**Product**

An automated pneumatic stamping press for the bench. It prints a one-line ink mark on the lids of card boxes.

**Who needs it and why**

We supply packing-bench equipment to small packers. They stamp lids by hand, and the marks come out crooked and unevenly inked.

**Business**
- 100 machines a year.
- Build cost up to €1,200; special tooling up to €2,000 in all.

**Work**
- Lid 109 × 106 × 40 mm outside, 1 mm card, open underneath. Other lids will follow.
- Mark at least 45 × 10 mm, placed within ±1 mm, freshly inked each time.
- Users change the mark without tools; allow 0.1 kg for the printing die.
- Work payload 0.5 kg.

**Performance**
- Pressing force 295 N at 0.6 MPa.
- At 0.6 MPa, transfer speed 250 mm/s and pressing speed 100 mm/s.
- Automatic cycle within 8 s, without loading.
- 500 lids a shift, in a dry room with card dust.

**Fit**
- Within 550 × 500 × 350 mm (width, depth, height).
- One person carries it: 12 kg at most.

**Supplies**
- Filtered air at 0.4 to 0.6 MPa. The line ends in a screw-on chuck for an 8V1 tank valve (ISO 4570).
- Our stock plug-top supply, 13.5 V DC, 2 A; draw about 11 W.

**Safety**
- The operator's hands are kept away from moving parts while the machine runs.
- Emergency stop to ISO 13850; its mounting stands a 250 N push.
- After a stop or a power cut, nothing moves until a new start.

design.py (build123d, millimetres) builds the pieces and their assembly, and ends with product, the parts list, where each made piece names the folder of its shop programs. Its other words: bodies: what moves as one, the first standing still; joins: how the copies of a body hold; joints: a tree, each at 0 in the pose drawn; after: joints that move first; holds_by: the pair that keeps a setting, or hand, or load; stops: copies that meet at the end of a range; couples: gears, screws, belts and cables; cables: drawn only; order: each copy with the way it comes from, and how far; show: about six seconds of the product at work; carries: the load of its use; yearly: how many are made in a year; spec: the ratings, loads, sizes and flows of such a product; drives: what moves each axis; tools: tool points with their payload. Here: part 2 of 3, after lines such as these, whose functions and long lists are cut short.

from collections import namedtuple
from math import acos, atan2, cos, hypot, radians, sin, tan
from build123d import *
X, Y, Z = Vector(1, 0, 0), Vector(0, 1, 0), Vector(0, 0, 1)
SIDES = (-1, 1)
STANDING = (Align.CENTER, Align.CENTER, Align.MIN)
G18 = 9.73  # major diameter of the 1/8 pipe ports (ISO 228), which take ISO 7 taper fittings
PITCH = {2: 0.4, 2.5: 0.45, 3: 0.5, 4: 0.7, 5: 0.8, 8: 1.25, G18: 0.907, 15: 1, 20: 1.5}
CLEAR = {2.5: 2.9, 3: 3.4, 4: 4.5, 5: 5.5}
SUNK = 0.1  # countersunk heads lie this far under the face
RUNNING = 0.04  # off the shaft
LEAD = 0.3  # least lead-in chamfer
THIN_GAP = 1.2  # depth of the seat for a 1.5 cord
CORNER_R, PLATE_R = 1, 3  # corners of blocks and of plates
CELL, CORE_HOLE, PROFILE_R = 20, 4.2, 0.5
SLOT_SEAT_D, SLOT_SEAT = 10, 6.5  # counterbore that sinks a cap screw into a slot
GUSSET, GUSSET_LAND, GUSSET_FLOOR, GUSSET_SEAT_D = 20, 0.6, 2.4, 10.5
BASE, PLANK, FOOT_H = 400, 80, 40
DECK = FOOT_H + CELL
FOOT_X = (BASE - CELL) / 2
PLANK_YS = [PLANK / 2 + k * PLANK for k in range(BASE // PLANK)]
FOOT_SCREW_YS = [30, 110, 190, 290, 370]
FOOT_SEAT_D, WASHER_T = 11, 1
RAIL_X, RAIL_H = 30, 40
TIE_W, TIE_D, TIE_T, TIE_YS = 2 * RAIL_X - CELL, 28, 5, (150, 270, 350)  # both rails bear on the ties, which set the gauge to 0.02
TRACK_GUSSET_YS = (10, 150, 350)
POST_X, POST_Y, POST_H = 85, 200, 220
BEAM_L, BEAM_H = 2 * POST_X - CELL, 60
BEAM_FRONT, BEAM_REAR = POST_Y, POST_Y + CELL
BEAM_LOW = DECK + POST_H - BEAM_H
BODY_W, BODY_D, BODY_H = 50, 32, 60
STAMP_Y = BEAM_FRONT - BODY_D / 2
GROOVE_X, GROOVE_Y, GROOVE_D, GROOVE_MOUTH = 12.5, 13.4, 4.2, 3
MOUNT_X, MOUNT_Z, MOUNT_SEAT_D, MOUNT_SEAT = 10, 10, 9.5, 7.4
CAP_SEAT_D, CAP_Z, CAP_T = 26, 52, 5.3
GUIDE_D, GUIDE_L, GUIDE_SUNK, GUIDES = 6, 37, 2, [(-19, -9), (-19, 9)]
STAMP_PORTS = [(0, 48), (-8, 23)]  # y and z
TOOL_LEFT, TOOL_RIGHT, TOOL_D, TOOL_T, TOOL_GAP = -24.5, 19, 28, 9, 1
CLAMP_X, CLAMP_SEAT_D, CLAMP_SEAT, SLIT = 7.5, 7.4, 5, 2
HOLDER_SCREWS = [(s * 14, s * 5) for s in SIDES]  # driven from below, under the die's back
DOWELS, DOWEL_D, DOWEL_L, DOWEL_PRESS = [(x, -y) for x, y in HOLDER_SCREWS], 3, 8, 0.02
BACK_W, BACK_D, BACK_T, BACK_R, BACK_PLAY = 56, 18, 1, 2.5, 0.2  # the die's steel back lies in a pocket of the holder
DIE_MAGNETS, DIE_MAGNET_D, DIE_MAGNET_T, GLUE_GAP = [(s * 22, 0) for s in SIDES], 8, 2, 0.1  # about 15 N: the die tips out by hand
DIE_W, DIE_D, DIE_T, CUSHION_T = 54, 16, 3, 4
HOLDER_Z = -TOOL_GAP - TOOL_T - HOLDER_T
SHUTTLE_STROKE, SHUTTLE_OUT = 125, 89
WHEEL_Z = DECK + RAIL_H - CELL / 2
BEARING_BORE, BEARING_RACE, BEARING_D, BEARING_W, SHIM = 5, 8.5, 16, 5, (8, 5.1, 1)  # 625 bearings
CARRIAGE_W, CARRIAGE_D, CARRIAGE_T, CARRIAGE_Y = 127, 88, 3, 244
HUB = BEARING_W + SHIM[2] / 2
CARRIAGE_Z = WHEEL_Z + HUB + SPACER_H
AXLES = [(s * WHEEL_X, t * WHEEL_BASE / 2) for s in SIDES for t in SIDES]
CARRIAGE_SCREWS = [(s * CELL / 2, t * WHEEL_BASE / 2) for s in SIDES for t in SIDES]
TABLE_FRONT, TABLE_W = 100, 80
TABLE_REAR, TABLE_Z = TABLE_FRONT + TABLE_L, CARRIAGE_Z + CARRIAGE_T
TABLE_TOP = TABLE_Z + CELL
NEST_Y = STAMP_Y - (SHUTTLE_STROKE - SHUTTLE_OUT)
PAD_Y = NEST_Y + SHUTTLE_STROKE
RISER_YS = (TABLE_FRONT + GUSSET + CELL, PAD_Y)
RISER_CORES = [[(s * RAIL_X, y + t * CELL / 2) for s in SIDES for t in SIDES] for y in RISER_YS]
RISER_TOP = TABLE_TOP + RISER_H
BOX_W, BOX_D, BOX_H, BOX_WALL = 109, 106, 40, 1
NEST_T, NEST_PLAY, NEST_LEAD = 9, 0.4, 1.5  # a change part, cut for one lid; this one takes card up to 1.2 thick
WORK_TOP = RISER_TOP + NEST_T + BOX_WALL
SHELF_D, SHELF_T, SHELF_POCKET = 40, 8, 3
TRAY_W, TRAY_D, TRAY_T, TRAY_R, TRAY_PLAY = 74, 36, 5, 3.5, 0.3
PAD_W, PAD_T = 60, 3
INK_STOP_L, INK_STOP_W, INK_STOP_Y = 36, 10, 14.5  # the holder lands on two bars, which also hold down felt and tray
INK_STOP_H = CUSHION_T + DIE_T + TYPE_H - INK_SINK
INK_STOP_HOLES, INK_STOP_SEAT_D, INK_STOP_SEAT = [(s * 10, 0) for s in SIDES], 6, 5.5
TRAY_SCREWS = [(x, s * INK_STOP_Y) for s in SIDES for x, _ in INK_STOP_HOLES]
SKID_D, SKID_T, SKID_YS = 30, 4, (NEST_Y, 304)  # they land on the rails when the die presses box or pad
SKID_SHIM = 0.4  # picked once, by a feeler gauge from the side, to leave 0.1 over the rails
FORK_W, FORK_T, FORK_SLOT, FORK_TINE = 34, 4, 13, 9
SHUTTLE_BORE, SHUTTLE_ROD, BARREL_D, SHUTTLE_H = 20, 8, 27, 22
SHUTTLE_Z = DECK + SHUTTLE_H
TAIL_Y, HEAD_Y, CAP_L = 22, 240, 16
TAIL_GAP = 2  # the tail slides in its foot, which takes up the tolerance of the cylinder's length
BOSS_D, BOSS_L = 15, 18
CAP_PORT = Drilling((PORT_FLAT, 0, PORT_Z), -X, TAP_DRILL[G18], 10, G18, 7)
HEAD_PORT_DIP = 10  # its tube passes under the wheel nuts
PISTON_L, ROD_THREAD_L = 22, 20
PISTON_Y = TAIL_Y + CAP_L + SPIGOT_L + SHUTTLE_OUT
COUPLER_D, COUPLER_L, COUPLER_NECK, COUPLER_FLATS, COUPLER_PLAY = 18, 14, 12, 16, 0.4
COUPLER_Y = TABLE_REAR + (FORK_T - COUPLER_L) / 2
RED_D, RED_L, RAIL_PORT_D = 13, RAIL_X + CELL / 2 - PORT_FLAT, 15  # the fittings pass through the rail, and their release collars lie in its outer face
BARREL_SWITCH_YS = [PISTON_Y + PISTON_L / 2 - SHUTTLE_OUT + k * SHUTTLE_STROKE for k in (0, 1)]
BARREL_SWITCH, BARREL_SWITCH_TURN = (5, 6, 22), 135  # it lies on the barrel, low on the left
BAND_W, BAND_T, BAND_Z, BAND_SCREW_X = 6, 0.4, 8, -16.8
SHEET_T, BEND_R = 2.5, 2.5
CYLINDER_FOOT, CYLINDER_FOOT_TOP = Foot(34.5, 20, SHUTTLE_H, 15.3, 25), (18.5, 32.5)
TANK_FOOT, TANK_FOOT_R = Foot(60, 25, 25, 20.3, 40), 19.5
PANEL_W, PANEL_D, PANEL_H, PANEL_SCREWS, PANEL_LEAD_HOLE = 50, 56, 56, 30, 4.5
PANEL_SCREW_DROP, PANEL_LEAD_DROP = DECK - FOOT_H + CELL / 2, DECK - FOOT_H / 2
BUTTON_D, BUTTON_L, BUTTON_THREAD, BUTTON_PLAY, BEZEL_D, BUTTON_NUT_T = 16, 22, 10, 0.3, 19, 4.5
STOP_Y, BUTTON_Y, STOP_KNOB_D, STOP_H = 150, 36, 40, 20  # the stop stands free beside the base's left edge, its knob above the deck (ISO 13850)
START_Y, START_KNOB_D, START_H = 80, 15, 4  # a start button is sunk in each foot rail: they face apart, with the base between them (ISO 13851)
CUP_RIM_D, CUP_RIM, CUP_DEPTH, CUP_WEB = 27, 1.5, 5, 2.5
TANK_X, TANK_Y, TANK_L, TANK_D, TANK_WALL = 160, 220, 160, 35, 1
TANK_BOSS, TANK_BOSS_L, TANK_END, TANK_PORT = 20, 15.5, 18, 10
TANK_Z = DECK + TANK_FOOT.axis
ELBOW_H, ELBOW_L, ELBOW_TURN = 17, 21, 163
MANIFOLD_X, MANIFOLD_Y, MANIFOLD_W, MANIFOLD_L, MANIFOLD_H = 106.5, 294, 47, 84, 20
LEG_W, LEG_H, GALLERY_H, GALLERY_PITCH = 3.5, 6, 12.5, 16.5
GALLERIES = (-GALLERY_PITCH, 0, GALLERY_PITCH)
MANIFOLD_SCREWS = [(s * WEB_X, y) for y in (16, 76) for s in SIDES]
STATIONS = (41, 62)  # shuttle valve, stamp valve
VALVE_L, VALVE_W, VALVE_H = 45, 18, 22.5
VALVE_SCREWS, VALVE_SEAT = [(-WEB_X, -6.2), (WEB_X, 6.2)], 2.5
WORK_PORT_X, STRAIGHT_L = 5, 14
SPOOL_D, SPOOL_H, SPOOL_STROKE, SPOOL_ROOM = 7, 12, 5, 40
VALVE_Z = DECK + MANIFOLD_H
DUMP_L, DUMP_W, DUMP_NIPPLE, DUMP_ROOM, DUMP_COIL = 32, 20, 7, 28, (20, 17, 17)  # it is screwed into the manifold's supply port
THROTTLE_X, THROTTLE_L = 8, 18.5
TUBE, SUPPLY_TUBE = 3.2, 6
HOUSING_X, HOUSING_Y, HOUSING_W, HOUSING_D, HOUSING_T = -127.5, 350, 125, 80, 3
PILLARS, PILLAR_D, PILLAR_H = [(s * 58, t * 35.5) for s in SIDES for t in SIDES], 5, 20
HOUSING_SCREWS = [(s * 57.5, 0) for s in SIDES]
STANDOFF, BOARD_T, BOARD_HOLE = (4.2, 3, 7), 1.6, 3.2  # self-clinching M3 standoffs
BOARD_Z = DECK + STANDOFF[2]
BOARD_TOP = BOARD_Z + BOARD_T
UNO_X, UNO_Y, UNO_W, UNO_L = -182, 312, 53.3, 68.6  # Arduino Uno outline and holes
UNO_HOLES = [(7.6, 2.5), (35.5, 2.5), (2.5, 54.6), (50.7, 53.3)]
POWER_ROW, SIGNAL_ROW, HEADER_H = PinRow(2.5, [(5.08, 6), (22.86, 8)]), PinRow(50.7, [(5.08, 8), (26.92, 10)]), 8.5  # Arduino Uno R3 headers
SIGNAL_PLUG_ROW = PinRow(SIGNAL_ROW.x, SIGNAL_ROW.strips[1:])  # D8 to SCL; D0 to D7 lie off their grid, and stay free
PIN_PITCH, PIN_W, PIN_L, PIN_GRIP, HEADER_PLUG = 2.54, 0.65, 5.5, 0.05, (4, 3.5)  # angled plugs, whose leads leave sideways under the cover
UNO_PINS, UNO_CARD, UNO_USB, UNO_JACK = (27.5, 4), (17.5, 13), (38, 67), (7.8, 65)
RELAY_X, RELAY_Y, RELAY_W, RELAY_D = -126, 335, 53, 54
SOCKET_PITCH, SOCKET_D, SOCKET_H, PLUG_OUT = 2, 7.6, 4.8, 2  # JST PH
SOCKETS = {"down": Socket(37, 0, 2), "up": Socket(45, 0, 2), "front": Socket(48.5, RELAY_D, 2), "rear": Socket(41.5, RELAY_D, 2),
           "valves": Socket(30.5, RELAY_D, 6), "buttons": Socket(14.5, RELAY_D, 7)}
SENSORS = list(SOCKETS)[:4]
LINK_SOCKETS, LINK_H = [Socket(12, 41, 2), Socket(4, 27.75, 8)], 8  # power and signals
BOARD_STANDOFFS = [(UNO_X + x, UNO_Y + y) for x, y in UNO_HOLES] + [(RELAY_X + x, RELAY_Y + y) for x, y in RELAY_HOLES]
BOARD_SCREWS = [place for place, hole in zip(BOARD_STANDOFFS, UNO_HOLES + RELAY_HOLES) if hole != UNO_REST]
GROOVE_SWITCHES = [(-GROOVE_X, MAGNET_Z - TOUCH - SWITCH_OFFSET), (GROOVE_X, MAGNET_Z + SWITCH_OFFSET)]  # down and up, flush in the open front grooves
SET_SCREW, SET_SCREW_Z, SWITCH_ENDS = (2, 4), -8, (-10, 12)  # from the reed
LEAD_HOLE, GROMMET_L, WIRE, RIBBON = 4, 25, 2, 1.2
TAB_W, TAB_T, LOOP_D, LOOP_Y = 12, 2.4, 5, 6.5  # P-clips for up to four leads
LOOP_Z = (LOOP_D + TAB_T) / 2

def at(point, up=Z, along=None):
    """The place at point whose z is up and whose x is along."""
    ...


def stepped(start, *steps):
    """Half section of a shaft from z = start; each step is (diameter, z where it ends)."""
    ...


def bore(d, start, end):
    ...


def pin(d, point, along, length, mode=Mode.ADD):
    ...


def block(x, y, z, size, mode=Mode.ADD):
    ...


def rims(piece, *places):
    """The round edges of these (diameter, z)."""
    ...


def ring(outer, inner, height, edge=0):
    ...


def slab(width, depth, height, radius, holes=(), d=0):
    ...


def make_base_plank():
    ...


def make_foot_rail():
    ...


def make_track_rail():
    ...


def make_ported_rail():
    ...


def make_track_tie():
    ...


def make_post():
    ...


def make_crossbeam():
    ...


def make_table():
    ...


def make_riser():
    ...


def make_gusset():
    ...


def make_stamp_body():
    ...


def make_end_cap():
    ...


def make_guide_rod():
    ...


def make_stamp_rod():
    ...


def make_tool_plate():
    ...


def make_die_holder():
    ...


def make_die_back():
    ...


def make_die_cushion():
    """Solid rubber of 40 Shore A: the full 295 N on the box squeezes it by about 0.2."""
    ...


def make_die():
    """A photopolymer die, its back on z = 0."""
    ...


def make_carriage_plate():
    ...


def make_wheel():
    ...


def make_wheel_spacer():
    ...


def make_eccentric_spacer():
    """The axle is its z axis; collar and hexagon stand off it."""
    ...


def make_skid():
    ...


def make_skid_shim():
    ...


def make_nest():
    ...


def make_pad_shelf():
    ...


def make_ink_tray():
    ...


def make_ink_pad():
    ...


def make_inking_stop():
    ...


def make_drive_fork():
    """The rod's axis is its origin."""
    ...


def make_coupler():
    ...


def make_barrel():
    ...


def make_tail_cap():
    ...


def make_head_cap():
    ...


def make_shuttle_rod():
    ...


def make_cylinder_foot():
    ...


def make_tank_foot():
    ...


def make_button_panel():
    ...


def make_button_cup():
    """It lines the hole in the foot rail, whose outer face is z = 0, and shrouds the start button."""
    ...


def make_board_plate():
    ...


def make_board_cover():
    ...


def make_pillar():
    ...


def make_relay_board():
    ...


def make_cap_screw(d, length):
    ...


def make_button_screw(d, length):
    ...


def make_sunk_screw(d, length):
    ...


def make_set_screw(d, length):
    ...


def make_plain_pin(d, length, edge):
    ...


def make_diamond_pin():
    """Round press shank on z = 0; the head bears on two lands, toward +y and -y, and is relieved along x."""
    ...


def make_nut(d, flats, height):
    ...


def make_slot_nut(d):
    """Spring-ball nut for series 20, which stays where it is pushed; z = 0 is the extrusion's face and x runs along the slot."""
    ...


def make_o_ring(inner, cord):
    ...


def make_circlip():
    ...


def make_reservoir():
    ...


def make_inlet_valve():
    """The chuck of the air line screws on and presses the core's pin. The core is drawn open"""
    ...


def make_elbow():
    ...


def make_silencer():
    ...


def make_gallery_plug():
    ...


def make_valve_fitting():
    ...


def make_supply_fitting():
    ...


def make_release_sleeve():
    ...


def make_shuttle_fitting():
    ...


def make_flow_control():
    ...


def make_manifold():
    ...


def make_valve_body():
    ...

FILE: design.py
def make_dump_body():
    """The outlet is the nipple in front, the exhaust lies behind on the left, and the inlet on top on the right."""
    with BuildPart() as valve:
        outlet, exhaust = Vector(0, -DUMP_W / 2, SPOOL_H), Vector(-WORK_PORT_X, DUMP_W / 2, SPOOL_H)
        add(slab(DUMP_L, DUMP_W, VALVE_H, CORNER_R))
        with BuildSketch(Plane(at(outlet, -Y, X))):
            RegularPolygon(6, 6, major_radius=False)
        extrude(amount=DUMP_NIPPLE)
        pin(G18, outlet, -Y, DUMP_NIPPLE + 5)
        pin(SPOOL_D, (-DUMP_ROOM / 2, 0, SPOOL_H), X, DUMP_ROOM, Mode.SUBTRACT)
        pin(2.5, (0, 0, SPOOL_H), -Y, DUMP_W + DUMP_NIPPLE, Mode.SUBTRACT)
        for port, way, depth in ((exhaust, -Y, DUMP_W / 2), ((WORK_PORT_X, 0, VALVE_H), -Z, VALVE_H - SPOOL_H)):
            pin(G18, port, way, 6, Mode.SUBTRACT)
            pin(2.5, port, way, depth, Mode.SUBTRACT)
    return valve.part


def make_dump_coil():
    with BuildPart() as coil:
        with BuildSketch(Plane.YZ.offset(-DUMP_L / 2)):
            with Locations((0, SPOOL_H)):
                RectangleRounded(*DUMP_COIL[1:], 4)
        extrude(amount=-DUMP_COIL[0])
    return coil.part


def make_valve_spool(room=SPOOL_ROOM):
    """At rest it joins the middle port to the left one, and shifted to the right one."""
    with BuildPart() as spool:
        first, last = -room / 2, room / 2 - SPOOL_STROKE
        pin(4, (first, 0, SPOOL_H), X, last - first)
        for x in (first, -1.5 * WORK_PORT_X - 1, WORK_PORT_X / 2 - 1, last - 2):
            pin(SPOOL_D - RUNNING, (x, 0, SPOOL_H), X, 2)
    return spool.part


def make_valve_coil():
    with BuildPart() as coil:
        with BuildSketch(Plane.YZ.offset(-VALVE_L / 2)):
            with Locations((0, 18.5)):
                RectangleRounded(17, 17, 4)
        extrude(amount=-15.5)
        with Locations(*[(-VALVE_L / 2, s * 8.5, z) for z in (15, 22) for s in SIDES]):  # edges of the yoke
            Box(31, 0.8, 0.6, mode=Mode.SUBTRACT)
        with BuildSketch(Plane.YZ.offset(-VALVE_L / 2)):  # the lead's plug
            with Locations((0, 6.5)):
                RectangleRounded(13, 9, 2)
        extrude(amount=-16)
    return coil.part


def make_coil_cap():
    with BuildPart() as cap:
        with BuildSketch(Plane.YZ.offset(-VALVE_L / 2 - 15.5)):
            with Locations((0, 19)):
                RectangleRounded(17, 16, 4)
        extrude(amount=-6)
        fillet(cap.edges().group_by(Axis.X)[0], 1.2)
        pin(8, (-VALVE_L / 2 - 20, 0, 15), -X, 7)
    return cap.part


# ---- Bought electrics, and the work

def pin_ys(row):
    return [first + k * PIN_PITCH for first, poles in row.strips for k in range(poles)]


def row_span(row):
    """Middle and length of the housing round a row of pins."""
    first, *_, last = pin_ys(row)
    return (first + last) / 2, last - first + PIN_PITCH


def pin_row(row, z, height, mode=Mode.ADD, grip=0):
    with Locations(*[(0, y) for y in pin_ys(row)]):
        block(0, 0, z, (PIN_W - grip, PIN_W - grip, height), mode)


def make_controller():
    with BuildPart() as uno:
        with BuildSketch():
            Polygon((0, 2.5), (2.5, 2.5), (5, 0), (38, 0), (40.5, 2.5), (51.8, 2.5), (UNO_W, 4), (UNO_W, UNO_L), (0, UNO_L), align=None)
            with Locations(*UNO_HOLES):
                Circle(BOARD_HOLE / 2, mode=Mode.SUBTRACT)
        extrude(amount=BOARD_T)
        block(30, 28, BOARD_T, (7, 7, 1.2))  # processor
        block(27, 48, BOARD_T, (4.5, 11, 3.5))  # crystal
        block(42, 42, BOARD_T, (6, 6, 3.5))  # reset button
        for x in (11, 18):
            pin(6.3, (x, 47, BOARD_T), Z, 5.5)
        with Locations((41, 20, BOARD_T)):
            with GridLocations(3, 5, 3, 4):  # chip resistors
                Box(2, 1.2, 0.6, align=STANDING)
        for row in (POWER_ROW, SIGNAL_ROW):  # the headers' tails
            with Locations((row.x, 0)):
                pin_row(row, -3, 3)
    return uno.part


def make_header(row):
    middle, length = row_span(row)
    with BuildPart() as header:
        block(0, middle, 0, (2.5, length, HEADER_H))
        pin_row(row, 2.5, HEADER_H, Mode.SUBTRACT, PIN_GRIP)
    return header.part


def make_header_plug(row):
    """It fills its sockets from end to end, so it fits no other place, and the cover keeps it from backing out."""
    middle, length = row_span(row)
    with BuildPart() as plug:
        block(0, middle, HEADER_H, (HEADER_PLUG[0], length, HEADER_PLUG[1]))
        pin_row(row, HEADER_H - PIN_L, PIN_L)
    return plug.part


def make_programming_pins():
    with BuildPart() as pins:
        block(0, 0, 0, (7.6, 5, 2.5))
        with GridLocations(PIN_PITCH, PIN_PITCH, 3, 2):
            block(0, 0, 0, (PIN_W, PIN_W, HEADER_H))
    return pins.part


def make_port(width, depth, height, wall):
    """A socket's shell, open toward +y."""
    with BuildPart() as port:
        block(0, 0, 0, (width, depth, height))
        block(0, 2, wall, (width - 2 * wall, depth, height - 2 * wall), Mode.SUBTRACT)
    return port.part


def make_power_jack():
    with BuildPart() as jack:
        block(0, 0, 0, (9, 14, 11))
        pin(6.3, (0, 7, 6.5), -Y, 9, Mode.SUBTRACT)
        pin(2, (0, -2, 6.5), Y, 8)
    return jack.part


def make_edge_socket(poles=2):
    with BuildPart() as socket:
        row = SOCKET_PITCH * poles
        block(0, -SOCKET_D / 2, 0, (row + 1.9, SOCKET_D, SOCKET_H))
        block(0, 0, 0.5, (row + 0.8, 10, SOCKET_H - 1), Mode.SUBTRACT)
        block(0, 0, 0.5, (row / 2, 10, SOCKET_H), Mode.SUBTRACT)  # keyway
    return socket.part


def make_edge_plug(poles=2):
    with BuildPart() as plug:
        row = SOCKET_PITCH * poles
        block(0, (PLUG_OUT - 5) / 2, 0.5, (row + 0.8, 5 + PLUG_OUT, SOCKET_H - 1))
        block(0, (PLUG_OUT - 5) / 2, 0.5, (row / 2 - 0.2, 5 + PLUG_OUT, SOCKET_H - 0.5))
    return plug.part


def make_link_connector(poles):
    with BuildPart() as link:
        block(0, 0, 0, (4.5, SOCKET_PITCH * poles + 1.9, LINK_H - PLUG_OUT))
        block(0, 0, 0, (3.5, SOCKET_PITCH * poles + 0.8, LINK_H))
    return link.part


def make_groove_switch():
    with BuildPart() as switch:
        start, length = SWITCH_ENDS[0], SWITCH_ENDS[1] - SWITCH_ENDS[0]
        pin(GROOVE_D - 0.2, (0, 0, start), Z, length)
        block(0, (BODY_D / 2 - GROOVE_Y) / 2, start, (GROOVE_MOUTH - 0.2, BODY_D / 2 - GROOVE_Y - 0.2, length))
        pin(SET_SCREW[0], (0, GROOVE_D, SET_SCREW_Z), -Y, 2 * GROOVE_D, Mode.SUBTRACT)
    return switch.part


def make_barrel_switch():
    """The barrel's axis is its z axis, and the reed's middle lies at z = 0."""
    with BuildPart() as switch:
        with PolarLocations((BARREL_D + BARREL_SWITCH[0]) / 2 - BAND_T, 1, BARREL_SWITCH_TURN):
            Box(*BARREL_SWITCH)
        Cylinder(BARREL_D / 2, BARREL_SWITCH[2], mode=Mode.SUBTRACT)
        bore(BARREL_D + 2 * BAND_T, BAND_Z - BAND_W / 2, BAND_Z + BAND_W / 2)
    return switch.part


def make_sensor_band():
    with BuildPart() as band:
        pin(BARREL_D + 2 * BAND_T, (0, 0, BAND_Z - BAND_W / 2), Z, BAND_W)
        block(BAND_SCREW_X + 1, 0, BAND_Z - BAND_W / 2, (7, BAND_W, BAND_W))
        pin(4.5, (BAND_SCREW_X, -BAND_W / 2, BAND_Z), -Y, 2.5)
        with BuildSketch(Plane(at((BAND_SCREW_X, -BAND_W / 2 - 1, BAND_Z), -Y))):
            RegularPolygon(1, 6, major_radius=False)
        extrude(amount=2, mode=Mode.SUBTRACT)
        bore(BARREL_D, 0, 2 * BAND_Z)
    return band.part


def make_lead_clip():
    """A P-clip: its screw is the z axis, and the leads run along x."""
    with BuildPart() as clip:
        with BuildSketch(Plane.YZ):
            with Locations((LOOP_Y, 0)):
                Rectangle(LOOP_Y + TAB_W / 2, TAB_T, align=(Align.MAX, Align.MIN))
            with Locations((LOOP_Y, LOOP_Z)):
                Circle(LOOP_Z)
                Circle(LOOP_D / 2, mode=Mode.SUBTRACT)
        extrude(amount=TAB_W / 2, both=True)
        bore(CLEAR[3], 0, TAB_T)
    return clip.part


def make_button(knob, height, stem):
    with BuildPart() as button:
        revolve(stepped(-BUTTON_L, (BUTTON_D - 1.5, -BUTTON_THREAD), (BUTTON_D, 0), (BEZEL_D, 1), (stem, height / 2), (knob, height)), Axis.Z)
        fillet(rims(button, (knob, height)), height / 4)
    return button.part


def make_button_nut():
    with BuildPart() as nut:
        add(ring(BEZEL_D, BUTTON_D, BUTTON_NUT_T))
        with PolarLocations(BEZEL_D / 2, 4):  # notches for a tube key
            block(0, 0, BUTTON_NUT_T - 1.5, (4, 3, 1.5), Mode.SUBTRACT)
    return nut.part


def make_box():
    with BuildPart() as box:
        with BuildSketch():
            RectangleRounded(BOX_W, BOX_D, 2 * BOX_WALL)
        extrude(amount=-BOX_H)
        with BuildSketch(Plane.XY.offset(-BOX_WALL)):
            RectangleRounded(BOX_W - 2 * BOX_WALL, BOX_D - 2 * BOX_WALL, BOX_WALL)
        extrude(amount=-BOX_H, mode=Mode.SUBTRACT)
        fillet(box.edges().group_by(Axis.Z)[-1], BOX_WALL)
    return box.part


# ---- Places

def stamp(z, x=0, y=0):
    return Pos(x, STAMP_Y + y, BEAM_LOW + z)


def shuttle(y, way=1, dip=0):
    return at((0, y, SHUTTLE_Z), Y * way, (cos(radians(dip)), 0, -sin(radians(dip))))


FLIP = Rot(X=180)
TAIL, HEAD = shuttle(TAIL_Y), shuttle(HEAD_Y, -1, HEAD_PORT_DIP)
BARREL_SWITCHES = [shuttle(y) for y in BARREL_SWITCH_YS]
STAMP_SWITCHES = [stamp(z, x, -GROOVE_Y) * Rot(Z=180) for x, z in GROOVE_SWITCHES]
RED_FITTINGS = [cap * at(CAP_PORT.at, X) for cap in (TAIL, HEAD)]
THROTTLES = [stamp(z, BODY_W / 2, y) * at((0, 0, 0), X, -Z) for y, z in STAMP_PORTS]
WHEELS = [Pos(x, CARRIAGE_Y + y, WHEEL_Z) for x, y in AXLES]
BEARINGS = [wheel * Pos(Z=z) for wheel in WHEELS for z in (-HUB, HUB - BEARING_W)]
CYLINDER_FEET = [Pos(0, TAIL_Y - TAIL_GAP, DECK) * Rot(Z=180), Pos(0, HEAD_Y, DECK)]
TANK_FEET = [Pos(TANK_X, TANK_Y, DECK) * Rot(Z=180), Pos(TANK_X, TANK_Y + TANK_L, DECK)]
MANIFOLD = Pos(MANIFOLD_X, MANIFOLD_Y, DECK)
GALLERY_FRONTS = [MANIFOLD * at((x, 0, GALLERY_H), -Y, X) for x in GALLERIES]
GALLERY_REARS = [MANIFOLD * at((x, MANIFOLD_L, GALLERY_H), Y, Z) for x in GALLERIES]
ELBOW = Pos(TANK_X, TANK_Y + TANK_L - TANK_PORT, TANK_Z + TANK_D / 2) * Rot(Z=ELBOW_TURN)
DUMP = MANIFOLD * Pos(0, MANIFOLD_L + DUMP_NIPPLE + DUMP_W / 2, GALLERY_H - SPOOL_H)
DUMP_INLET, DUMP_EXHAUST = DUMP * Pos(WORK_PORT_X, 0, VALVE_H), DUMP * at((-WORK_PORT_X, DUMP_W / 2, SPOOL_H), Y, X)
VALVES = [Pos(MANIFOLD_X, MANIFOLD_Y + y, VALVE_Z) for y in STATIONS]
WORK_PORTS = [valve * Pos(s * WORK_PORT_X, 0, VALVE_H) for valve in VALVES for s in SIDES]
HOUSING, UNO = Pos(HOUSING_X, HOUSING_Y, DECK), Pos(UNO_X, UNO_Y, BOARD_TOP)
EDGE_SOCKETS = {name: Pos(RELAY_X + x, RELAY_Y + y, BOARD_TOP) * Rot(Z=0 if y else 180) for name, (x, y, _) in SOCKETS.items()}
LINKS = [Pos(RELAY_X + x, RELAY_Y + y, BOARD_TOP) for x, y, _ in LINK_SOCKETS]
CUPS = [at((s * BASE / 2, START_Y, FOOT_H / 2), X * s, Z) for s in SIDES]
START_BUTTONS = [cup * Pos(Z=-CUP_DEPTH) for cup in CUPS]
PANEL = at((-BASE / 2, STOP_Y, DECK), -Z, -Y)
STOP_BUTTON = Pos(-BASE / 2 - BUTTON_Y, STOP_Y, DECK)

# Gussets: the corner, the ways of the two legs, and the way of the slot under each leg.
Corner = namedtuple("Corner", "at legs slots")
GUSSETS = {
    "left rail": [Corner(Vector(-RAIL_X - CELL / 2, y, DECK), (-X, Z), (X, Y)) for y in TRACK_GUSSET_YS],
    "right rail": [Corner(Vector(RAIL_X + CELL / 2, y, DECK), (X, Z), (X, Y)) for y in TRACK_GUSSET_YS],
    "table": [Corner(Vector(s * RAIL_X, TABLE_FRONT + GUSSET, TABLE_TOP), (-Y, Z), (Y, Z)) for s in SIDES],
    "behind posts": [Corner(Vector(s * POST_X, BEAM_REAR, DECK), (Y, Z), (X, Z)) for s in SIDES],
    **{f"{side} post": [Corner(Vector(s * (POST_X + CELL / 2), POST_Y - CELL / 2, DECK), (X * s, Z), (X, Z))] for side, s in zip(("left", "right"), SIDES)},
    **{f"{side} knee": [Corner(Vector(s * BEAM_L / 2, POST_Y + CELL / 2, BEAM_LOW), (X * -s, -Z), (X, Z))] for side, s in zip(("left", "right"), SIDES)},
    **{f"{side} top": [Corner(Vector(s * BEAM_L / 2, BEAM_FRONT, DECK + POST_H - CELL / 2), (X * -s, -Y), (X, Z))] for side, s in zip(("left", "right"), SIDES)},
}


def on_deck(places):
    return [Pos(place.position.X, place.position.Y, DECK) for place in places]


def foot_slots(places, foot):
    return on_deck([place * Pos(s * foot.screws / 2, CELL / 2) for place in places for s in SIDES])


# M5 x 8 screws in slot nuts: the thickness that each set clamps, and its places on the extrusion's face.
SLOT_JOINTS = {
    **{(name, k): (GUSSET_FLOOR, [at(c.at + c.legs[k] * CELL / 2, c.legs[1 - k], c.slots[k]) for c in corners]) for name, corners in GUSSETS.items() for k in (0, 1)},
    "cylinder": (SHEET_T, foot_slots(CYLINDER_FEET, CYLINDER_FOOT)),
    "tank": (SHEET_T, foot_slots(TANK_FEET, TANK_FOOT)),
    "housing": (HOUSING_T, on_deck([HOUSING * Pos(x, y) for x, y in HOUSING_SCREWS])),
    "carriage": (CARRIAGE_T, [at((x, CARRIAGE_Y + y, TABLE_Z), -Z, Y) for x, y in CARRIAGE_SCREWS]),
    "panel": (SHEET_T, [at((-BASE / 2, STOP_Y + s * PANEL_SCREWS / 2, DECK - PANEL_SCREW_DROP), -X, Y) for s in SIDES]),
}
SLOT_SCREWS = {name: [place * Pos(Z=grip) for place in places] for name, (grip, places) in SLOT_JOINTS.items()}
SLOT_NUTS = {
    **{name: places for name, (_, places) in SLOT_JOINTS.items()},
    "feet": [at((s * FOOT_X, y, FOOT_H), -Z, X) for s in SIDES for y in FOOT_SCREW_YS],
    "skid": [at((s * CELL / 2, y, TABLE_Z), -Z, Y) for y in SKID_YS for s in SIDES],
    "stamp": [at((s * MOUNT_X, BEAM_FRONT, BEAM_LOW + MOUNT_Z), -Y, X) for s in SIDES],
    "ties": [Pos(0, y, DECK) for y in TIE_YS],
}
# M3 x 8 screws in slot nuts, for the lead clips
TABS = {
    "tunnel": [Pos(-9.5, y, DECK) for y in (310, 390)],
    "under, along": [at((RELAY_X + SOCKETS["buttons"].x + LOOP_Y, y, FOOT_H), -Z, X) for y in (190, 370)],
    "under, across": [at((s * 80, START_Y + CELL / 2, FOOT_H), -Z, X) for s in SIDES],
    "rear edge": [at((s * RAIL_X, BASE, DECK - CELL / 2), Y, -X) for s in SIDES],
    "beam": [at((-45, BEAM_REAR, BEAM_LOW + BEAM_H / 2), Y, -X)],
    "post": [at((-POST_X, BEAM_REAR, DECK + height), Y, -Z) for height in (50, 130)],
}
CLIPS = {name: [place * Rot(Z=90 * (name in ("tunnel", "under, along"))) for place in places] for name, places in TABS.items()}

if __name__ == "__main__":
    plank, foot_rail, post, riser, gusset = make_base_plank(), make_foot_rail(), make_post(), make_riser(), make_gusset()
    slot_nut, manifold_nut, washer = make_slot_nut(5), make_slot_nut(4), ring(10, 5.3, WASHER_T)
    slot_screw, skid_screw, axle, manifold_screw = make_button_screw(5, 8), make_button_screw(5, 10), make_button_screw(5, 25), make_button_screw(4, 25)
    foot_screw, body_screw, riser_screw, fork_screw = make_cap_screw(5, 40), make_cap_screw(5, 30), make_cap_screw(5, 25), make_cap_screw(5, 16)
    small_screw, valve_screw, top_screw, small_sunk_screw = make_cap_screw(3, 8), make_cap_screw(2.5, 25), make_sunk_screw(5, 16), make_sunk_screw(3, 8)
    locknut, set_screw, dowel, die_magnet = make_nut(5, 8, 5), make_set_screw(*SET_SCREW), make_plain_pin(DOWEL_D, DOWEL_L, LEAD), make_plain_pin(DIE_MAGNET_D, DIE_MAGNET_T, 0.2)
    wheel, spacer, eccentric, shim, tray_screw = make_wheel(), make_wheel_spacer(), make_eccentric_spacer(), ring(*SHIM), make_cap_screw(3, 12)
    inner_ring, outer_ring = ring(BEARING_RACE, BEARING_BORE, BEARING_W), ring(BEARING_D, BEARING_RACE + RUNNING, BEARING_W, LEAD)
    cylinder_foot, tank_foot, guide_rod, tie, inking_stop = make_cylinder_foot(), make_tank_foot(), make_guide_rod(), make_track_tie(), make_inking_stop()
    red_fitting, flow_control, silencer, gallery_plug = make_shuttle_fitting(), make_flow_control(), make_silencer(), make_gallery_plug()
    valve_seal, valve_body, spool, coil, coil_cap = make_o_ring(5, 1.5), make_valve_body(), make_valve_spool(), make_valve_coil(), make_coil_cap()
    valve_fitting, sleeve, groove_switch, barrel_switch = make_valve_fitting(), make_release_sleeve(), make_groove_switch(), make_barrel_switch()
    pillar, standoff, edge_socket, edge_plug = make_pillar(), ring(*STANDOFF), make_edge_socket(), make_edge_plug()
    skid, skid_shim, tab_nut, lead_clip = make_skid(), make_skid_shim(), make_slot_nut(3), make_lead_clip()
    band, cup, start_button, button_nut = make_sensor_band(), make_button_cup(), make_button(START_KNOB_D, START_H, START_KNOB_D - 1), make_button_nut()
    assembly = Compound(children=[
        *[Pos(0, y, DECK - CELL / 2) * plank for y in PLANK_YS],  # Base plank
        *[Pos(s * FOOT_X, 0, 0) * foot_rail for s in SIDES],  # Foot rail
        *[place * Pos(Z=FOOT_H - SLOT_SEAT) * washer for place in SLOT_NUTS["feet"]],  # Foot washer
        *[place * Pos(Z=FOOT_H - SLOT_SEAT + WASHER_T) * foot_screw for place in SLOT_NUTS["feet"]],  # Foot screw
        Pos(-RAIL_X, 0, DECK) * make_track_rail(),  # Track rail-1
        Pos(RAIL_X, 0, DECK) * make_ported_rail(),  # Ported rail-1
        *[Pos(s * POST_X, POST_Y, DECK) * Rot(Z=90) * post for s in SIDES],  # Post
        Pos(0, POST_Y + CELL / 2, BEAM_LOW) * make_crossbeam(),  # Crossbeam-1
        *[place * tie for place in SLOT_NUTS["ties"]],  # Track tie
        *[place * Pos(Z=TIE_T) * skid_screw for place in SLOT_NUTS["ties"]],  # Tie screw
        *[at(c.at, c.legs[1], c.legs[0]) * gusset for corners in GUSSETS.values() for c in corners],  # Gusset
        *[place * slot_nut for places in SLOT_NUTS.values() for place in places],  # Slot nut
        *[place * slot_screw for places in SLOT_SCREWS.values() for place in places],  # Slot screw
        *[place * tab_nut for places in TABS.values() for place in places],  # Tab nut
        *[place * Pos(Z=TAB_T) * small_screw for places in TABS.values() for place in places],  # Tab screw
        *[place * lead_clip for places in CLIPS.values() for place in places],  # Lead clip

        *[place * cylinder_foot for place in CYLINDER_FEET],  # Cylinder foot
        shuttle(TAIL_Y + CAP_L) * make_barrel(),  # Barrel-1
        TAIL * make_tail_cap(),  # Tail cap-1
        HEAD * make_head_cap(),  # Head cap-1
        shuttle(HEAD_Y + SHEET_T) * make_nut(BOSS_D, 19, 5),  # Nose nut-1
        *[place * red_fitting for place in RED_FITTINGS],  # Shuttle fitting
        *[place * barrel_switch for place in BARREL_SWITCHES],  # Shuttle sensor
        *[place * band for place in BARREL_SWITCHES],  # Sensor band
        shuttle(PISTON_Y + PISTON_L) * make_shuttle_rod(),  # Shuttle rod-1
        shuttle(COUPLER_Y, -1) * make_nut(8, 13, 4),  # Rod nut-1
        shuttle(COUPLER_Y) * make_coupler(),  # Coupler-1

        Pos(0, CARRIAGE_Y, CARRIAGE_Z) * make_carriage_plate(),  # Carriage plate-1
        *[place * wheel for place in WHEELS],  # Wheel
        *[place * outer_ring for place in BEARINGS],  # Bearing outer ring
        *[place * inner_ring for place in BEARINGS],  # Bearing inner ring
        *[place * Pos(Z=-SHIM[2] / 2) * shim for place in WHEELS],  # Shim
        *[place * Pos(Z=HUB) * spacer for place in WHEELS[:2]],  # Wheel spacer
        *[place * Pos(Z=HUB) * eccentric for place in WHEELS[2:]],  # Eccentric spacer
        *[place * Pos(Z=TABLE_Z - WHEEL_Z) * axle for place in WHEELS],  # Axle screw
        *[place * Pos(Z=-HUB) * FLIP * locknut for place in WHEELS],  # Axle nut
        Pos(0, TABLE_FRONT, TABLE_Z) * make_table(),  # Table-1
        *[Pos(s * RAIL_X, y, TABLE_TOP) * Rot(Z=90) * riser for y in RISER_YS for s in SIDES],  # Riser
        *[Pos(x, y, TABLE_Z + SLOT_SEAT) * FLIP * riser_screw for cores in RISER_CORES for x, y in cores],  # Riser screw
        *[Pos(0, y, TABLE_Z - SKID_SHIM) * skid_shim for y in SKID_YS],  # Skid shim
        *[Pos(0, y, TABLE_Z - SKID_SHIM - SKID_T) * skid for y in SKID_YS],  # Skid
        *[place * Pos(Z=SKID_SHIM + SKID_T) * skid_screw for place in SLOT_NUTS["skid"]],  # Skid screw
        Pos(0, NEST_Y, RISER_TOP) * make_nest(),  # Nest-1
        Pos(0, PAD_Y, RISER_TOP) * make_pad_shelf(),  # Pad shelf-1
        *[Pos(x, y, RISER_TOP + t - SUNK) * top_screw for cores, t in zip(RISER_CORES, (NEST_T, SHELF_T - SHELF_POCKET)) for x, y in cores],  # Top screw
        Pos(0, PAD_Y, WORK_TOP - TRAY_T) * make_ink_tray(),  # Ink tray-1
        Pos(0, PAD_Y, WORK_TOP - PAD_T) * make_ink_pad(),  # Ink pad-1
        *[Pos(0, PAD_Y + s * INK_STOP_Y, WORK_TOP) * inking_stop for s in SIDES],  # Inking stop
        *[Pos(x, PAD_Y + y, WORK_TOP + INK_STOP_H - INK_STOP_SEAT) * tray_screw for x, y in TRAY_SCREWS],  # Tray screw
        Pos(0, NEST_Y, WORK_TOP) * make_box(),  # Box-1
        shuttle(TABLE_REAR + FORK_T, -1) * make_drive_fork(),  # Drive fork-1
        *[at((s * CELL / 2, TABLE_REAR + FORK_T, TABLE_Z + CELL / 2), Y) * fork_screw for s in SIDES],  # Fork screw

        stamp(0) * make_stamp_body(),  # Stamp body-1
        *[place * Pos(Z=BODY_D - MOUNT_SEAT) * body_screw for place in SLOT_NUTS["stamp"]],  # Body screw
        stamp(CAP_Z) * make_end_cap(),  # End cap-1
        stamp(CAP_Z + CAP_T) * make_circlip(),  # Circlip-1
        *[place * flow_control for place in THROTTLES],  # Flow control
        *[place * groove_switch for place in STAMP_SWITCHES],  # Stamp sensor
        *[place * at((0, SET_SCREW[1] - GROOVE_D / 2, SET_SCREW_Z), Y) * set_screw for place in STAMP_SWITCHES],  # Sensor screw
        stamp(0) * make_stamp_rod(),  # Stamp rod-1
        stamp(-TOOL_GAP - TOOL_T) * make_tool_plate(),  # Tool plate-1
        stamp(-TOOL_GAP - TOOL_T / 2, CLAMP_X, CLAMP_SEAT - TOOL_D / 2) * Rot(X=90) * make_cap_screw(4, 20),  # Clamp screw-1
        *[stamp(-TOOL_GAP - GUIDE_SUNK, x, y) * guide_rod for x, y in GUIDES],  # Guide rod

        stamp(HOLDER_Z) * make_die_holder(),  # Die holder-1
        *[stamp(HOLDER_Z + BACK_T + SUNK, x, y) * FLIP * small_sunk_screw for x, y in HOLDER_SCREWS],  # Holder screw
        stamp(HOLDER_Z + BACK_T + LEAD, *DOWELS[0]) * dowel,  # Holder dowel-1
        stamp(HOLDER_Z + BACK_T + LEAD) * at(DOWELS[1], Z, Vector(DOWELS[1]) - Vector(DOWELS[0])) * make_diamond_pin(),  # Diamond pin-1
        *[stamp(HOLDER_Z + BACK_T + GLUE_GAP, x, y) * die_magnet for x, y in DIE_MAGNETS],  # Die magnet
        stamp(HOLDER_Z) * make_die_back(),  # Die back-1
        stamp(HOLDER_Z - CUSHION_T) * make_die_cushion(),  # Die cushion-1
        stamp(HOLDER_Z - CUSHION_T) * FLIP * make_die(),  # Die-1

        *[place * tank_foot for place in TANK_FEET],  # Tank foot
        at((TANK_X, TANK_Y, TANK_Z), Y, X) * make_reservoir(),  # Reservoir-1
        at((TANK_X, TANK_Y + TANK_L + SHEET_T, TANK_Z), Y, X) * make_nut(TANK_BOSS, 26, 7),  # Tank nut-1
        Pos(TANK_X, TANK_Y + TANK_PORT, TANK_Z + TANK_D / 2) * make_inlet_valve(),  # Air inlet-1
        ELBOW * make_elbow(),  # Elbow-1
        DUMP_INLET * make_supply_fitting(),  # Supply fitting-1
        DUMP * make_dump_body(),  # Dump body-1
        DUMP * make_valve_spool(DUMP_ROOM),  # Dump spool-1
        DUMP * make_dump_coil(),  # Dump coil-1
        MANIFOLD * make_manifold(),  # Manifold-1
        *[MANIFOLD * Pos(x, y) * manifold_nut for x, y in MANIFOLD_SCREWS],  # Manifold nut
        *[MANIFOLD * Pos(x, y, MANIFOLD_H) * manifold_screw for x, y in MANIFOLD_SCREWS],  # Manifold screw
        *[place * silencer for place in (*GALLERY_FRONTS[::2], DUMP_EXHAUST)],  # Silencer
        *[place * gallery_plug for place in (GALLERY_FRONTS[1], *GALLERY_REARS[::2])],  # Gallery plug
        *[place * Pos(x, 0, -THIN_GAP / 2) * valve_seal for place in VALVES for x in GALLERIES],  # Valve seal
        *[place * valve_body for place in VALVES],  # Valve body
        *[place * spool for place in VALVES],  # Valve spool
        *[place * coil for place in VALVES],  # Valve coil
        *[place * coil_cap for place in VALVES],  # Valve cap
        *[place * Pos(x, y, VALVE_H - VALVE_SEAT) * valve_screw for place in VALVES for x, y in VALVE_SCREWS],  # Valve screw
        *[place * valve_fitting for place in WORK_PORTS],  # Valve fitting
        *[place * sleeve for place in WORK_PORTS],  # Release sleeve

        HOUSING * make_board_plate(),  # Board plate-1
        *[HOUSING * Pos(x, y, HOUSING_T) * pillar for x, y in PILLARS],  # Pillar
        *[HOUSING * Pos(x, y, SUNK) * FLIP * small_sunk_screw for x, y in PILLARS],  # Pillar screw
        HOUSING * Pos(Z=HOUSING_T + PILLAR_H) * make_board_cover(),  # Board cover-1
        *[HOUSING * Pos(x, y, 2 * HOUSING_T + PILLAR_H) * small_screw for x, y in PILLARS],  # Cover screw
        *[Pos(x, y, DECK) * standoff for x, y in BOARD_STANDOFFS],  # Board standoff
        *[Pos(x, y, BOARD_TOP) * small_screw for x, y in BOARD_SCREWS],  # Board screw
        UNO * Pos(Z=-BOARD_T) * make_controller(),  # Controller-1
        UNO * Pos(POWER_ROW.x, 0) * make_header(POWER_ROW),  # Power header-1
        UNO * Pos(SIGNAL_ROW.x, 0) * make_header(SIGNAL_ROW),  # Signal header-1
        UNO * Pos(POWER_ROW.x, 0) * make_header_plug(POWER_ROW),  # Power plug-1
        UNO * Pos(SIGNAL_ROW.x, 0) * make_header_plug(SIGNAL_PLUG_ROW),  # Signal plug-1
        UNO * Pos(UNO_PINS) * make_programming_pins(),  # Programming pins-1
        UNO * Pos(UNO_CARD) * Rot(Z=180) * make_port(10, 20, 3.5, 0.5),  # Card slot-1
        UNO * Pos(UNO_USB) * make_port(12, 16, 11, 1.5),  # USB socket-1
        UNO * Pos(UNO_JACK) * make_power_jack(),  # Power jack-1
        Pos(RELAY_X + RELAY_W / 2, RELAY_Y + RELAY_D / 2, BOARD_Z) * make_relay_board(),  # Relay board-1
        *[EDGE_SOCKETS[name] * edge_socket for name in SENSORS],  # Edge socket
        *[EDGE_SOCKETS[name] * edge_plug for name in SENSORS],  # Edge plug
        EDGE_SOCKETS["valves"] * make_edge_socket(SOCKETS["valves"].poles),  # Coil socket-1
        EDGE_SOCKETS["valves"] * make_edge_plug(SOCKETS["valves"].poles),  # Coil plug-1
        EDGE_SOCKETS["buttons"] * make_edge_socket(SOCKETS["buttons"].poles),  # Control socket-1
        EDGE_SOCKETS["buttons"] * make_edge_plug(SOCKETS["buttons"].poles),  # Control plug-1
        LINKS[0] * make_link_connector(LINK_SOCKETS[0][2]),  # Power connector-1
        LINKS[1] * make_link_connector(LINK_SOCKETS[1][2]),  # Signal connector-1
        PANEL * make_button_panel(),  # Button panel-1
        at((CELL - BASE / 2, STOP_Y, FOOT_H / 2), -X) * ring(LEAD_HOLE, WIRE, GROMMET_L),  # Lead grommet-1
        STOP_BUTTON * make_button(STOP_KNOB_D, STOP_H, BUTTON_D),  # Stop button-1
        STOP_BUTTON * Pos(Z=-SHEET_T) * FLIP * button_nut,  # Button nut-1
        *[place * cup for place in CUPS],  # Button cup
        *[place * start_button for place in START_BUTTONS],  # Start button
        *[place * Pos(Z=-CUP_WEB) * FLIP * button_nut for place in START_BUTTONS],  # Button nut
    ])


# ---- The product

def copies(piece, first, last=None):
    """Names of a piece's copies: 1 to first, or first to last."""
    return [f"{piece}-{k}" for k in (range(first, last + 1) if last else range(1, first + 1))]


def members(piece, sets, *wanted):
    """Names of the copies in the wanted sets."""
    owners = [name for name, places in sets.items() for _ in places]
    return [f"{piece}-{k}" for k, name in enumerate(owners, 1) if name in wanted]


def nuts(*sets):
    return members("Slot nut", SLOT_NUTS, *sets)


def screws(*sets):
    return members("Slot screw", SLOT_SCREWS, *sets)


def tabs(piece, *sets):
    return members(piece, TABS, *sets)


def put(names, way, travel=40):
    return {"put": [names] if isinstance(names, str) else names, "from": way, "travel": travel}


def group(name, first, *steps):
    return {"group": name, "steps": [{"put": [first]}, *steps]}


def fit_gussets(name, way):
    legs = GUSSETS[name][0].legs
    return [put(members("Gusset", GUSSETS, name), way, 25), put(screws((name, 0)), legs[1], 30), put(screws((name, 1)), legs[0], 30)]


def fit_clips(way, *sets):
    return [put(tabs(piece, *sets), way, 20) for piece in ("Lead clip", "Tab screw")]


def made(name, material, finish, **more):
    return {name: {"folder": name.lower().replace(" ", "_"), "material": material, "finish": finish, **more}}


def bought(name, what, finish=None, **more):
    return {name: {"bought": what, **({"finish": finish} if finish else {}), **more}}


def thread(male, d, start, end):
    start, end = (p if isinstance(p, tuple) else (0, 0, p) for p in (start, end))
    return {"male": male, "d": d, "pitch": PITCH.get(d, 1), "from": start, "to": end}


def port_thread(hole):
    return thread(False, hole.tap, hole.at, tuple(Vector(hole.at) + hole.along * hole.tap_depth))


def impression(depth, dwell):
    down = {"stamp": depth, "stamp valve": SPOOL_STROKE}
    return [{"move": down, "seconds": 0.3}, {"move": down, "seconds": dwell}, {"move": {"stamp": 0, "stamp valve": 0}, "seconds": 0.3}]


def air_way(start, end, valve, shifted):
    return {"of": "air", "bar": 6, "in": start, "out": end, "bore": 1.5, "open": {valve: shifted * SPOOL_STROKE}, "shut": {valve: (1 - shifted) * SPOOL_STROKE}}


def hose(d, *points):
    """A tube through (point, direction) pairs."""
    return {"d": d, "finish": "#96709f plastic", "through": [["frame", Vector(p), Vector(way).normalized()] for p, way in points]}


def lead(*corners, d=WIRE, radius=7):
    """A lead that runs straight from corner to corner, with a bend at each."""
    corners = [Vector(c) for c in corners]
    ways = [(b - a).normalized() for a, b in zip(corners, corners[1:])]
    through = [["frame", corners[0], ways[0]]]
    for corner, before, after in zip(corners[1:], ways, ways[1:]):
        leg = radius * tan(radians(before.get_angle(after)) / 2)
        through += [["frame", corner - before * leg, before], ["frame", corner + after * leg, after]]
    return {"d": d, "finish": "dark grey plastic", "through": [*through, ["frame", corners[-1], ways[-1]]]}


def mouth(place, x=0, y=0, z=0):
    return (place * Pos(x, y, z)).position


def pole(socket, pair=0):
    """Where a two-core lead enters an edge plug."""
    return mouth(EDGE_SOCKETS[socket], 2 * pair * SOCKET_PITCH, PLUG_OUT, SOCKET_H / 2)


def in_clip(clips, side, layer, k=0):
    """Where a lead passes a clip."""
    return mouth(CLIPS[clips][k], 0, LOOP_Y + side * WIRE / 2, LOOP_Z + layer * WIRE / 2)


def tubes():
    shuttle_back, shuttle_out, stamp_up, stamp_down = (mouth(port, z=STRAIGHT_L - 5) for port in WORK_PORTS)
    upper, lower = (mouth(control, THROTTLE_L - 5, 0, THROTTLE_X) for control in THROTTLES)
    tail, head = (mouth(fitting, z=RED_L - 5) for fitting in RED_FITTINGS)
    tank, inlet = mouth(ELBOW, ELBOW_L - 5, 0, ELBOW_H), mouth(DUMP_INLET, z=STRAIGHT_L - 5)
    from_tank, into_head = X.rotate(Axis.Z, ELBOW_TURN), -X.rotate(Axis.Y, HEAD_PORT_DIP)
    return [
        hose(SUPPLY_TUBE, (tank, from_tank), (tank + from_tank * 8, from_tank), (inlet + Z * 5, -Z), (inlet, -Z)),
        hose(TUBE, (upper, -Z), (upper - Z * 28, -Z), ((42, 197, 210), (4, 6, -4)), ((70, 240, 193), (5, 9, -3)), ((95, 290, 175), (4, 10, -4.5)),
             ((109, 343, 144), (2, 7, -8)), (stamp_down + Z * 6, -Z), (stamp_down, -Z)),
        hose(TUBE, (lower, -Z), (lower - Z * 6, -Z), ((48, 201, 201), (5, 9, -4)), ((73, 252, 185), (4.5, 10, -3)), ((95, 312, 161), (2.5, 10, -5)),
             (stamp_up + Z * 6, -Z), (stamp_up, -Z)),
        hose(TUBE, (shuttle_out, Z), (shuttle_out + Z * 15, Z), ((108, 311, 149), (-3, -10, 0)), ((95, 255, 138), (-3, -7, -7)), ((75, 231, 92), (-3, -6, -8)),
             ((70, 205, 82), (-0.3, -10, -0.5)), ((67, 85, 80), (-0.3, -10, 0)), ((65, 47, 80.5), (-1, -10, 0.3)), (tail + X * 12, -X), (tail, -X)),
        hose(TUBE, (shuttle_back, Z), (shuttle_back + Z * 8, Z), ((99, 317, 137), (-3, -10, 0)), ((88, 291, 111), (-3, -4, -10)), ((70, 255, 74), (-4, -9, -3)),
             (head - into_head * 16, into_head), (head, into_head)),
    ]


def stamp_sensor_leads():
    """Up the grooves, over the beam and down behind the left post"""
    for switch, socket, layer in zip(STAMP_SWITCHES, ("down", "up"), SIDES):
        start, end = mouth(switch, z=SWITCH_ENDS[1]), pole(socket)
        (_, y, z), x = in_clip("beam", -layer, layer), in_clip("post", -layer, layer).X
        top, low = DECK + POST_H + 3, DECK + 30
        yield lead(start, (start.X, start.Y, top + 3), (start.X, y, top), (start.X, y, z), (x, y, z), (x, y, low), (end.X, 262, low), (end.X, 290, end.Z), end, radius=6)


def shuttle_sensor_leads():
    """Along the tunnel's left corner, under the fork's way, and round the rail's end"""
    for switch, socket, side in zip(BARREL_SWITCHES, ("front", "rear"), (1, -1)):
        start, end = mouth(switch * Rot(Z=BARREL_SWITCH_TURN), (BARREL_D + BARREL_SWITCH[0]) / 2, 0, BARREL_SWITCH[2] / 2), pole(socket)
        first, last = (in_clip("tunnel", side, 1, k) for k in (0, 1))
        corner, z = 0.7 * WIRE - TIE_W / 2, DECK + TIE_T + 2.5 - side * 1.1
        yield lead(start, start + Y * 6, (corner, start.Y + 24, z), (corner, TIE_YS[1] + TIE_D / 2, z), first - Y * 8, first + Y * 8,
                   *[(first.X, TIE_YS[2] + s * TIE_D / 2, z) for s in SIDES], last - Y * 8, (last.X, BASE + 7 - side, last.Z),
                   (-40, BASE + 7 - side, end.Z), (-62, BASE - side, end.Z), (end.X, BASE - side, end.Z), end, radius=6)


def valve_leads():
    """Along the base's rear edge"""
    starts = [mouth(VALVES[0], -30, 0, 2), mouth(VALVES[1], -26, 0, 2), mouth(DUMP, -(DUMP_L + DUMP_COIL[0]) / 2, DUMP_COIL[1] / 2, SPOOL_H)]
    for start, pair, lane in zip(starts, (1, 0, -1), ((1, -1), (-1, 1), (1, 1))):
        end, (_, y, z), low = pole("valves", pair), in_clip("rear edge", *lane), DECK + WIRE
        away = [(start.X, start.Y + 9, start.Z), (62, start.Y + 9, start.Z)] if pair < 0 else [(start.X, start.Y, low), (start.X, y, low), (62, y, low)]
        back = BASE + 5 - pair * 2.6
        yield lead(start, *away, (42, y, z), (-55, y, z), (-80, back, end.Z), (end.X, back, end.Z), end)


def button_leads():
    """Round the rear edge and under the deck; a fourth lead joins the two start buttons"""
    def from_board(pair, side, layer, to_y):
        start, (x, _, z), back = pole("buttons", pair), in_clip("under, along", side, layer), BASE + 4 + layer
        return start, (start.X, back, start.Z), (x, back, z), (x, to_y, z)

    def to_start(k, y, z, terminal):
        end, inward = mouth(START_BUTTONS[k], 4, 0, -BUTTON_L) + Y * 3 * terminal, X * -SIDES[k]
        return ((end + inward * 25).X, y, z), end + inward * 8, end

    stop, left = from_board(-1, 1, 1, STOP_Y), from_board(0, 1, -1, START_Y + 8)
    (_, rear, z), (_, front, _) = (in_clip("under, across", side, -1) for side in SIDES)
    under_stop = mouth(STOP_BUTTON, z=-PANEL_LEAD_DROP)
    return [lead(*stop, (-145, *stop[-1][1:]), (-168, STOP_Y, under_stop.Z), under_stop, mouth(STOP_BUTTON, z=-BUTTON_L)),
            lead(*left, *to_start(0, *left[-1][1:], 1)),
            lead(*from_board(1, -1, -1, rear), *to_start(1, rear, z, 1)),
            lead(*to_start(0, front, z, -1)[::-1], *to_start(1, front, z, -1))]


def controller_leads():
    """From the relay board into the sides of the header plugs; the power lead passes behind the signal header"""
    power, signal = (mouth(link, z=LINK_H) for link in LINKS)
    ends = [mouth(UNO, row.x + HEADER_PLUG[0] / 2, row_span(row)[0], HEADER_H + HEADER_PLUG[1] / 2) for row in (POWER_ROW, SIGNAL_PLUG_ROW)]
    z = DECK + HOUSING_T + PILLAR_H - 1.5
    return [lead(power, (power.X, power.Y, z), (UNO_X + 40, UNO_Y + 50, z), ends[0] + X * 8, ends[0], d=RIBBON, radius=4),
            lead(signal, (signal.X, signal.Y, z), (signal.X + 5, ends[1].Y, ends[1].Z), ends[1], d=RIBBON, radius=4)]


PROFILE, ALLOY, SHEET_ALLOY, STAINLESS, ACETAL, BRONZE = "aluminium 6063-T6", "aluminium 6061-T6", "aluminium 5052-H32", "stainless steel 303", "acetal (POM)", "phosphor bronze"
STEEL = "structural steel S355"
SILVER, DARK, BRIGHT, BLACKENED = "aluminium", "#55575a anodised aluminium", "#e9edf1 paint", "blackened steel"
SHUTTLE_CYLINDER = "round air cylinder 20 x 125, double acting, magnetic piston, rubber bumpers, greased for life, 1 MPa, G1/8 ports, head port turned 10 degrees to order"
STAMP_CYLINDER = "free-mount guided air cylinder 25 x 20 with tool plate, double acting, magnetic piston, rubber bumpers, greased for life, 0.7 MPa, M5 ports"
VALVE = "5/2 solenoid valve, spring return, M5 ports, 0.15 to 0.7 MPa, low-power coil 12 V 0.5 W"
DUMP_VALVE = "3/2 direct-acting solenoid dump valve, normally closed, spring return, G1/8 ports, R1/8 taper nipple with sealant, 0 to 0.7 MPa, coil 12 V 2.5 W"
BAND_SWITCH = "cylinder reed switch with clamp band for a 27 barrel, 24 V 40 mA"
FITTING, UNO_NAME, CONNECTOR = "push-in fitting for 3.2 tube, M5 with sealing ring", "Uno-format controller 6 to 20 V 1 W", "JST PH {}-pole keyed connector 2 A"
VALVE_UNITS = [("shuttle", VALVES[0], "Valve {}-1"), ("stamp", VALVES[1], "Valve {}-2"), ("dump", DUMP, "Dump {}-1")]
PIPE_THREAD = [thread(True, G18, 0, -5)]
WHEEL_NAMES = [f"wheel {k}" for k in range(1, 5)]
AT_PAD, AT_BOX = -SHUTTLE_OUT, SHUTTLE_STROKE - SHUTTLE_OUT
AT_GAP = STAMP_Y - (NEST_Y + BOX_D / 2 + PAD_Y - SHELF_D / 2) / 2
SUPPLY_GALLERY = mouth(GALLERY_REARS[1], z=-8)

product = {
    "name": "Automated pneumatic stamping press",
    "yearly": 100,
    "pieces": {
        **made("Base plank", PROFILE, SILVER),
        **made("Foot rail", PROFILE, SILVER),
        **made("Track rail", PROFILE, SILVER),
        **made("Ported rail", PROFILE, SILVER),
        **made("Post", PROFILE, SILVER),
        **made("Crossbeam", PROFILE, SILVER),
        **made("Table", PROFILE, SILVER),
        **made("Riser", PROFILE, SILVER),
        **made("Gusset", PROFILE, DARK),
        **made("Track tie", ALLOY, DARK),
        **made("Die holder", ALLOY, SILVER),
        **made("Die back", "stainless steel 430", "stainless steel"),
        **made("Die cushion", "rubber NBR", "#8d9bb8 rubber"),
        **made("Die", "resin", "white plastic"),
        **made("Carriage plate", SHEET_ALLOY, DARK),
        **made("Wheel", ACETAL, "#303234 plastic"),
        **made("Wheel spacer", STAINLESS, "stainless steel"),
        **made("Eccentric spacer", STAINLESS, "stainless steel"),
        **made("Skid", ACETAL, "black plastic"),
        **made("Skid shim", "stainless steel 304", "stainless steel"),
        **made("Nest", ALLOY, SILVER),
        **made("Pad shelf", ALLOY, "#8d9bb8 anodised aluminium"),
        **made("Ink tray", ACETAL, "black plastic"),
        **made("Ink pad", "felt", "#33291f felt"),
        **made("Inking stop", ALLOY, DARK),
        **made("Drive fork", "stainless steel 304", "stainless steel"),
        **made("Coupler", BRONZE, "bronze", threads=[thread(False, SHUTTLE_ROD, 0, COUPLER_L)]),
        **made("Cylinder foot", STEEL, "chrome"),
        **made("Tank foot", STEEL, "chrome"),
        **made("Button panel", STEEL, "chrome"),
        **made("Button cup", ACETAL, "black plastic"),
        **made("Board plate", SHEET_ALLOY, BRIGHT),
        **made("Board cover", "acrylic", "clear #34322f"),
        **made("Pillar", ALLOY, SILVER),
        **made("Relay board", "FR4", "black plastic"),

        **bought("Slot nut", "spring-ball T-slot nut M5, series 20", "zinc steel", material="steel", grams=3, threads=[thread(False, 5, -0.8, -5.2)]),
        **bought("Manifold nut", "spring-ball T-slot nut M4, series 20", "zinc steel", material="steel", grams=3, threads=[thread(False, 4, -0.8, -5.2)]),
        **bought("Tab nut", "spring-ball T-slot nut M3, series 20", "zinc steel", material="steel", grams=3, threads=[thread(False, 3, -0.8, -5.2)]),
        **bought("Tab screw", "ISO4762 M3x8", BLACKENED),
        **bought("Slot screw", "ISO7380 M5x8", BLACKENED),
        **bought("Skid screw", "ISO7380 M5x10", BLACKENED),
        **bought("Tie screw", "ISO7380 M5x10", BLACKENED),
        **bought("Axle screw", "ISO7380 M5x25", BLACKENED),
        **bought("Manifold screw", "ISO7380 M4x25", BLACKENED),
        **bought("Foot screw", "ISO4762 M5x40"),
        **bought("Foot washer", "ISO7089 M5"),
        **bought("Body screw", "ISO4762 M5x30", BLACKENED),
        **bought("Riser screw", "ISO4762 M5x25"),
        **bought("Fork screw", "ISO4762 M5x16"),
        **bought("Holder screw", "ISO10642 M3x8"),
        **bought("Holder dowel", "ISO2338 3x8"),
        **bought("Diamond pin", "diamond locating pin 3 x 8, hardened, press shank 3 m6, head 2.96", "steel", material="steel", grams=0.35),
        **bought("Die magnet", "MAGNET 8x2"),
        **bought("Tray screw", "ISO4762 M3x12", "stainless steel"),
        **bought("Cover screw", "ISO4762 M3x8", BLACKENED),
        **bought("Board screw", "ISO4762 M3x8", BLACKENED),
        **bought("Valve screw", "ISO4762 M2.5x25"),
        **bought("Sensor screw", "ISO4026 M2x4"),
        **bought("Top screw", "ISO10642 M5x16"),
        **bought("Pillar screw", "ISO10642 M3x8"),
        **bought("Axle nut", "nylon-insert locknut DIN 985 M5", "zinc steel", material="steel", grams=1.3, threads=[thread(False, 5, 0, 5)]),
        **bought("Rod nut", "ISO4035 M8"),
        **bought("Nose nut", "thin nut M15 x 1", "zinc steel", material="steel", grams=5, threads=[thread(False, BOSS_D, 0, 5)]),
        **bought("Tank nut", "thin nut M20 x 1.5", "zinc steel", material="steel", grams=15, threads=[thread(False, TANK_BOSS, 0, 7)]),
        **bought("Button nut", "notched locking ring M16 x 1", "black plastic", material="PA6", grams=0.5, threads=[thread(False, BUTTON_D, 0, BUTTON_NUT_T)]),
        **bought("Lead clip", "nylon P-clip for a 5 mm cable bundle", "black plastic", material="PA6", grams=0.4),
        **bought("Lead grommet", "sleeve grommet 2 x 4 x 25", "black rubber", material="rubber CR", grams=0.3),
        **bought("Shim", "precision shim 5 x 8 x 1", "steel", material="steel", grams=0.2),
        **bought("Board standoff", "STANDOFF M3x7", "zinc steel"),
        **bought("Bearing inner ring", "BEARING 625"),
        **bought("Bearing outer ring", "BEARING 625"),
        **bought("Valve seal", "ORING 5x1.5", material="rubber NBR"),

        **bought("Barrel", SHUTTLE_CYLINDER, SILVER, material="aluminium", grams=130),
        **bought("Tail cap", SHUTTLE_CYLINDER, SILVER, material="aluminium", grams=40, threads=[port_thread(CAP_PORT)]),
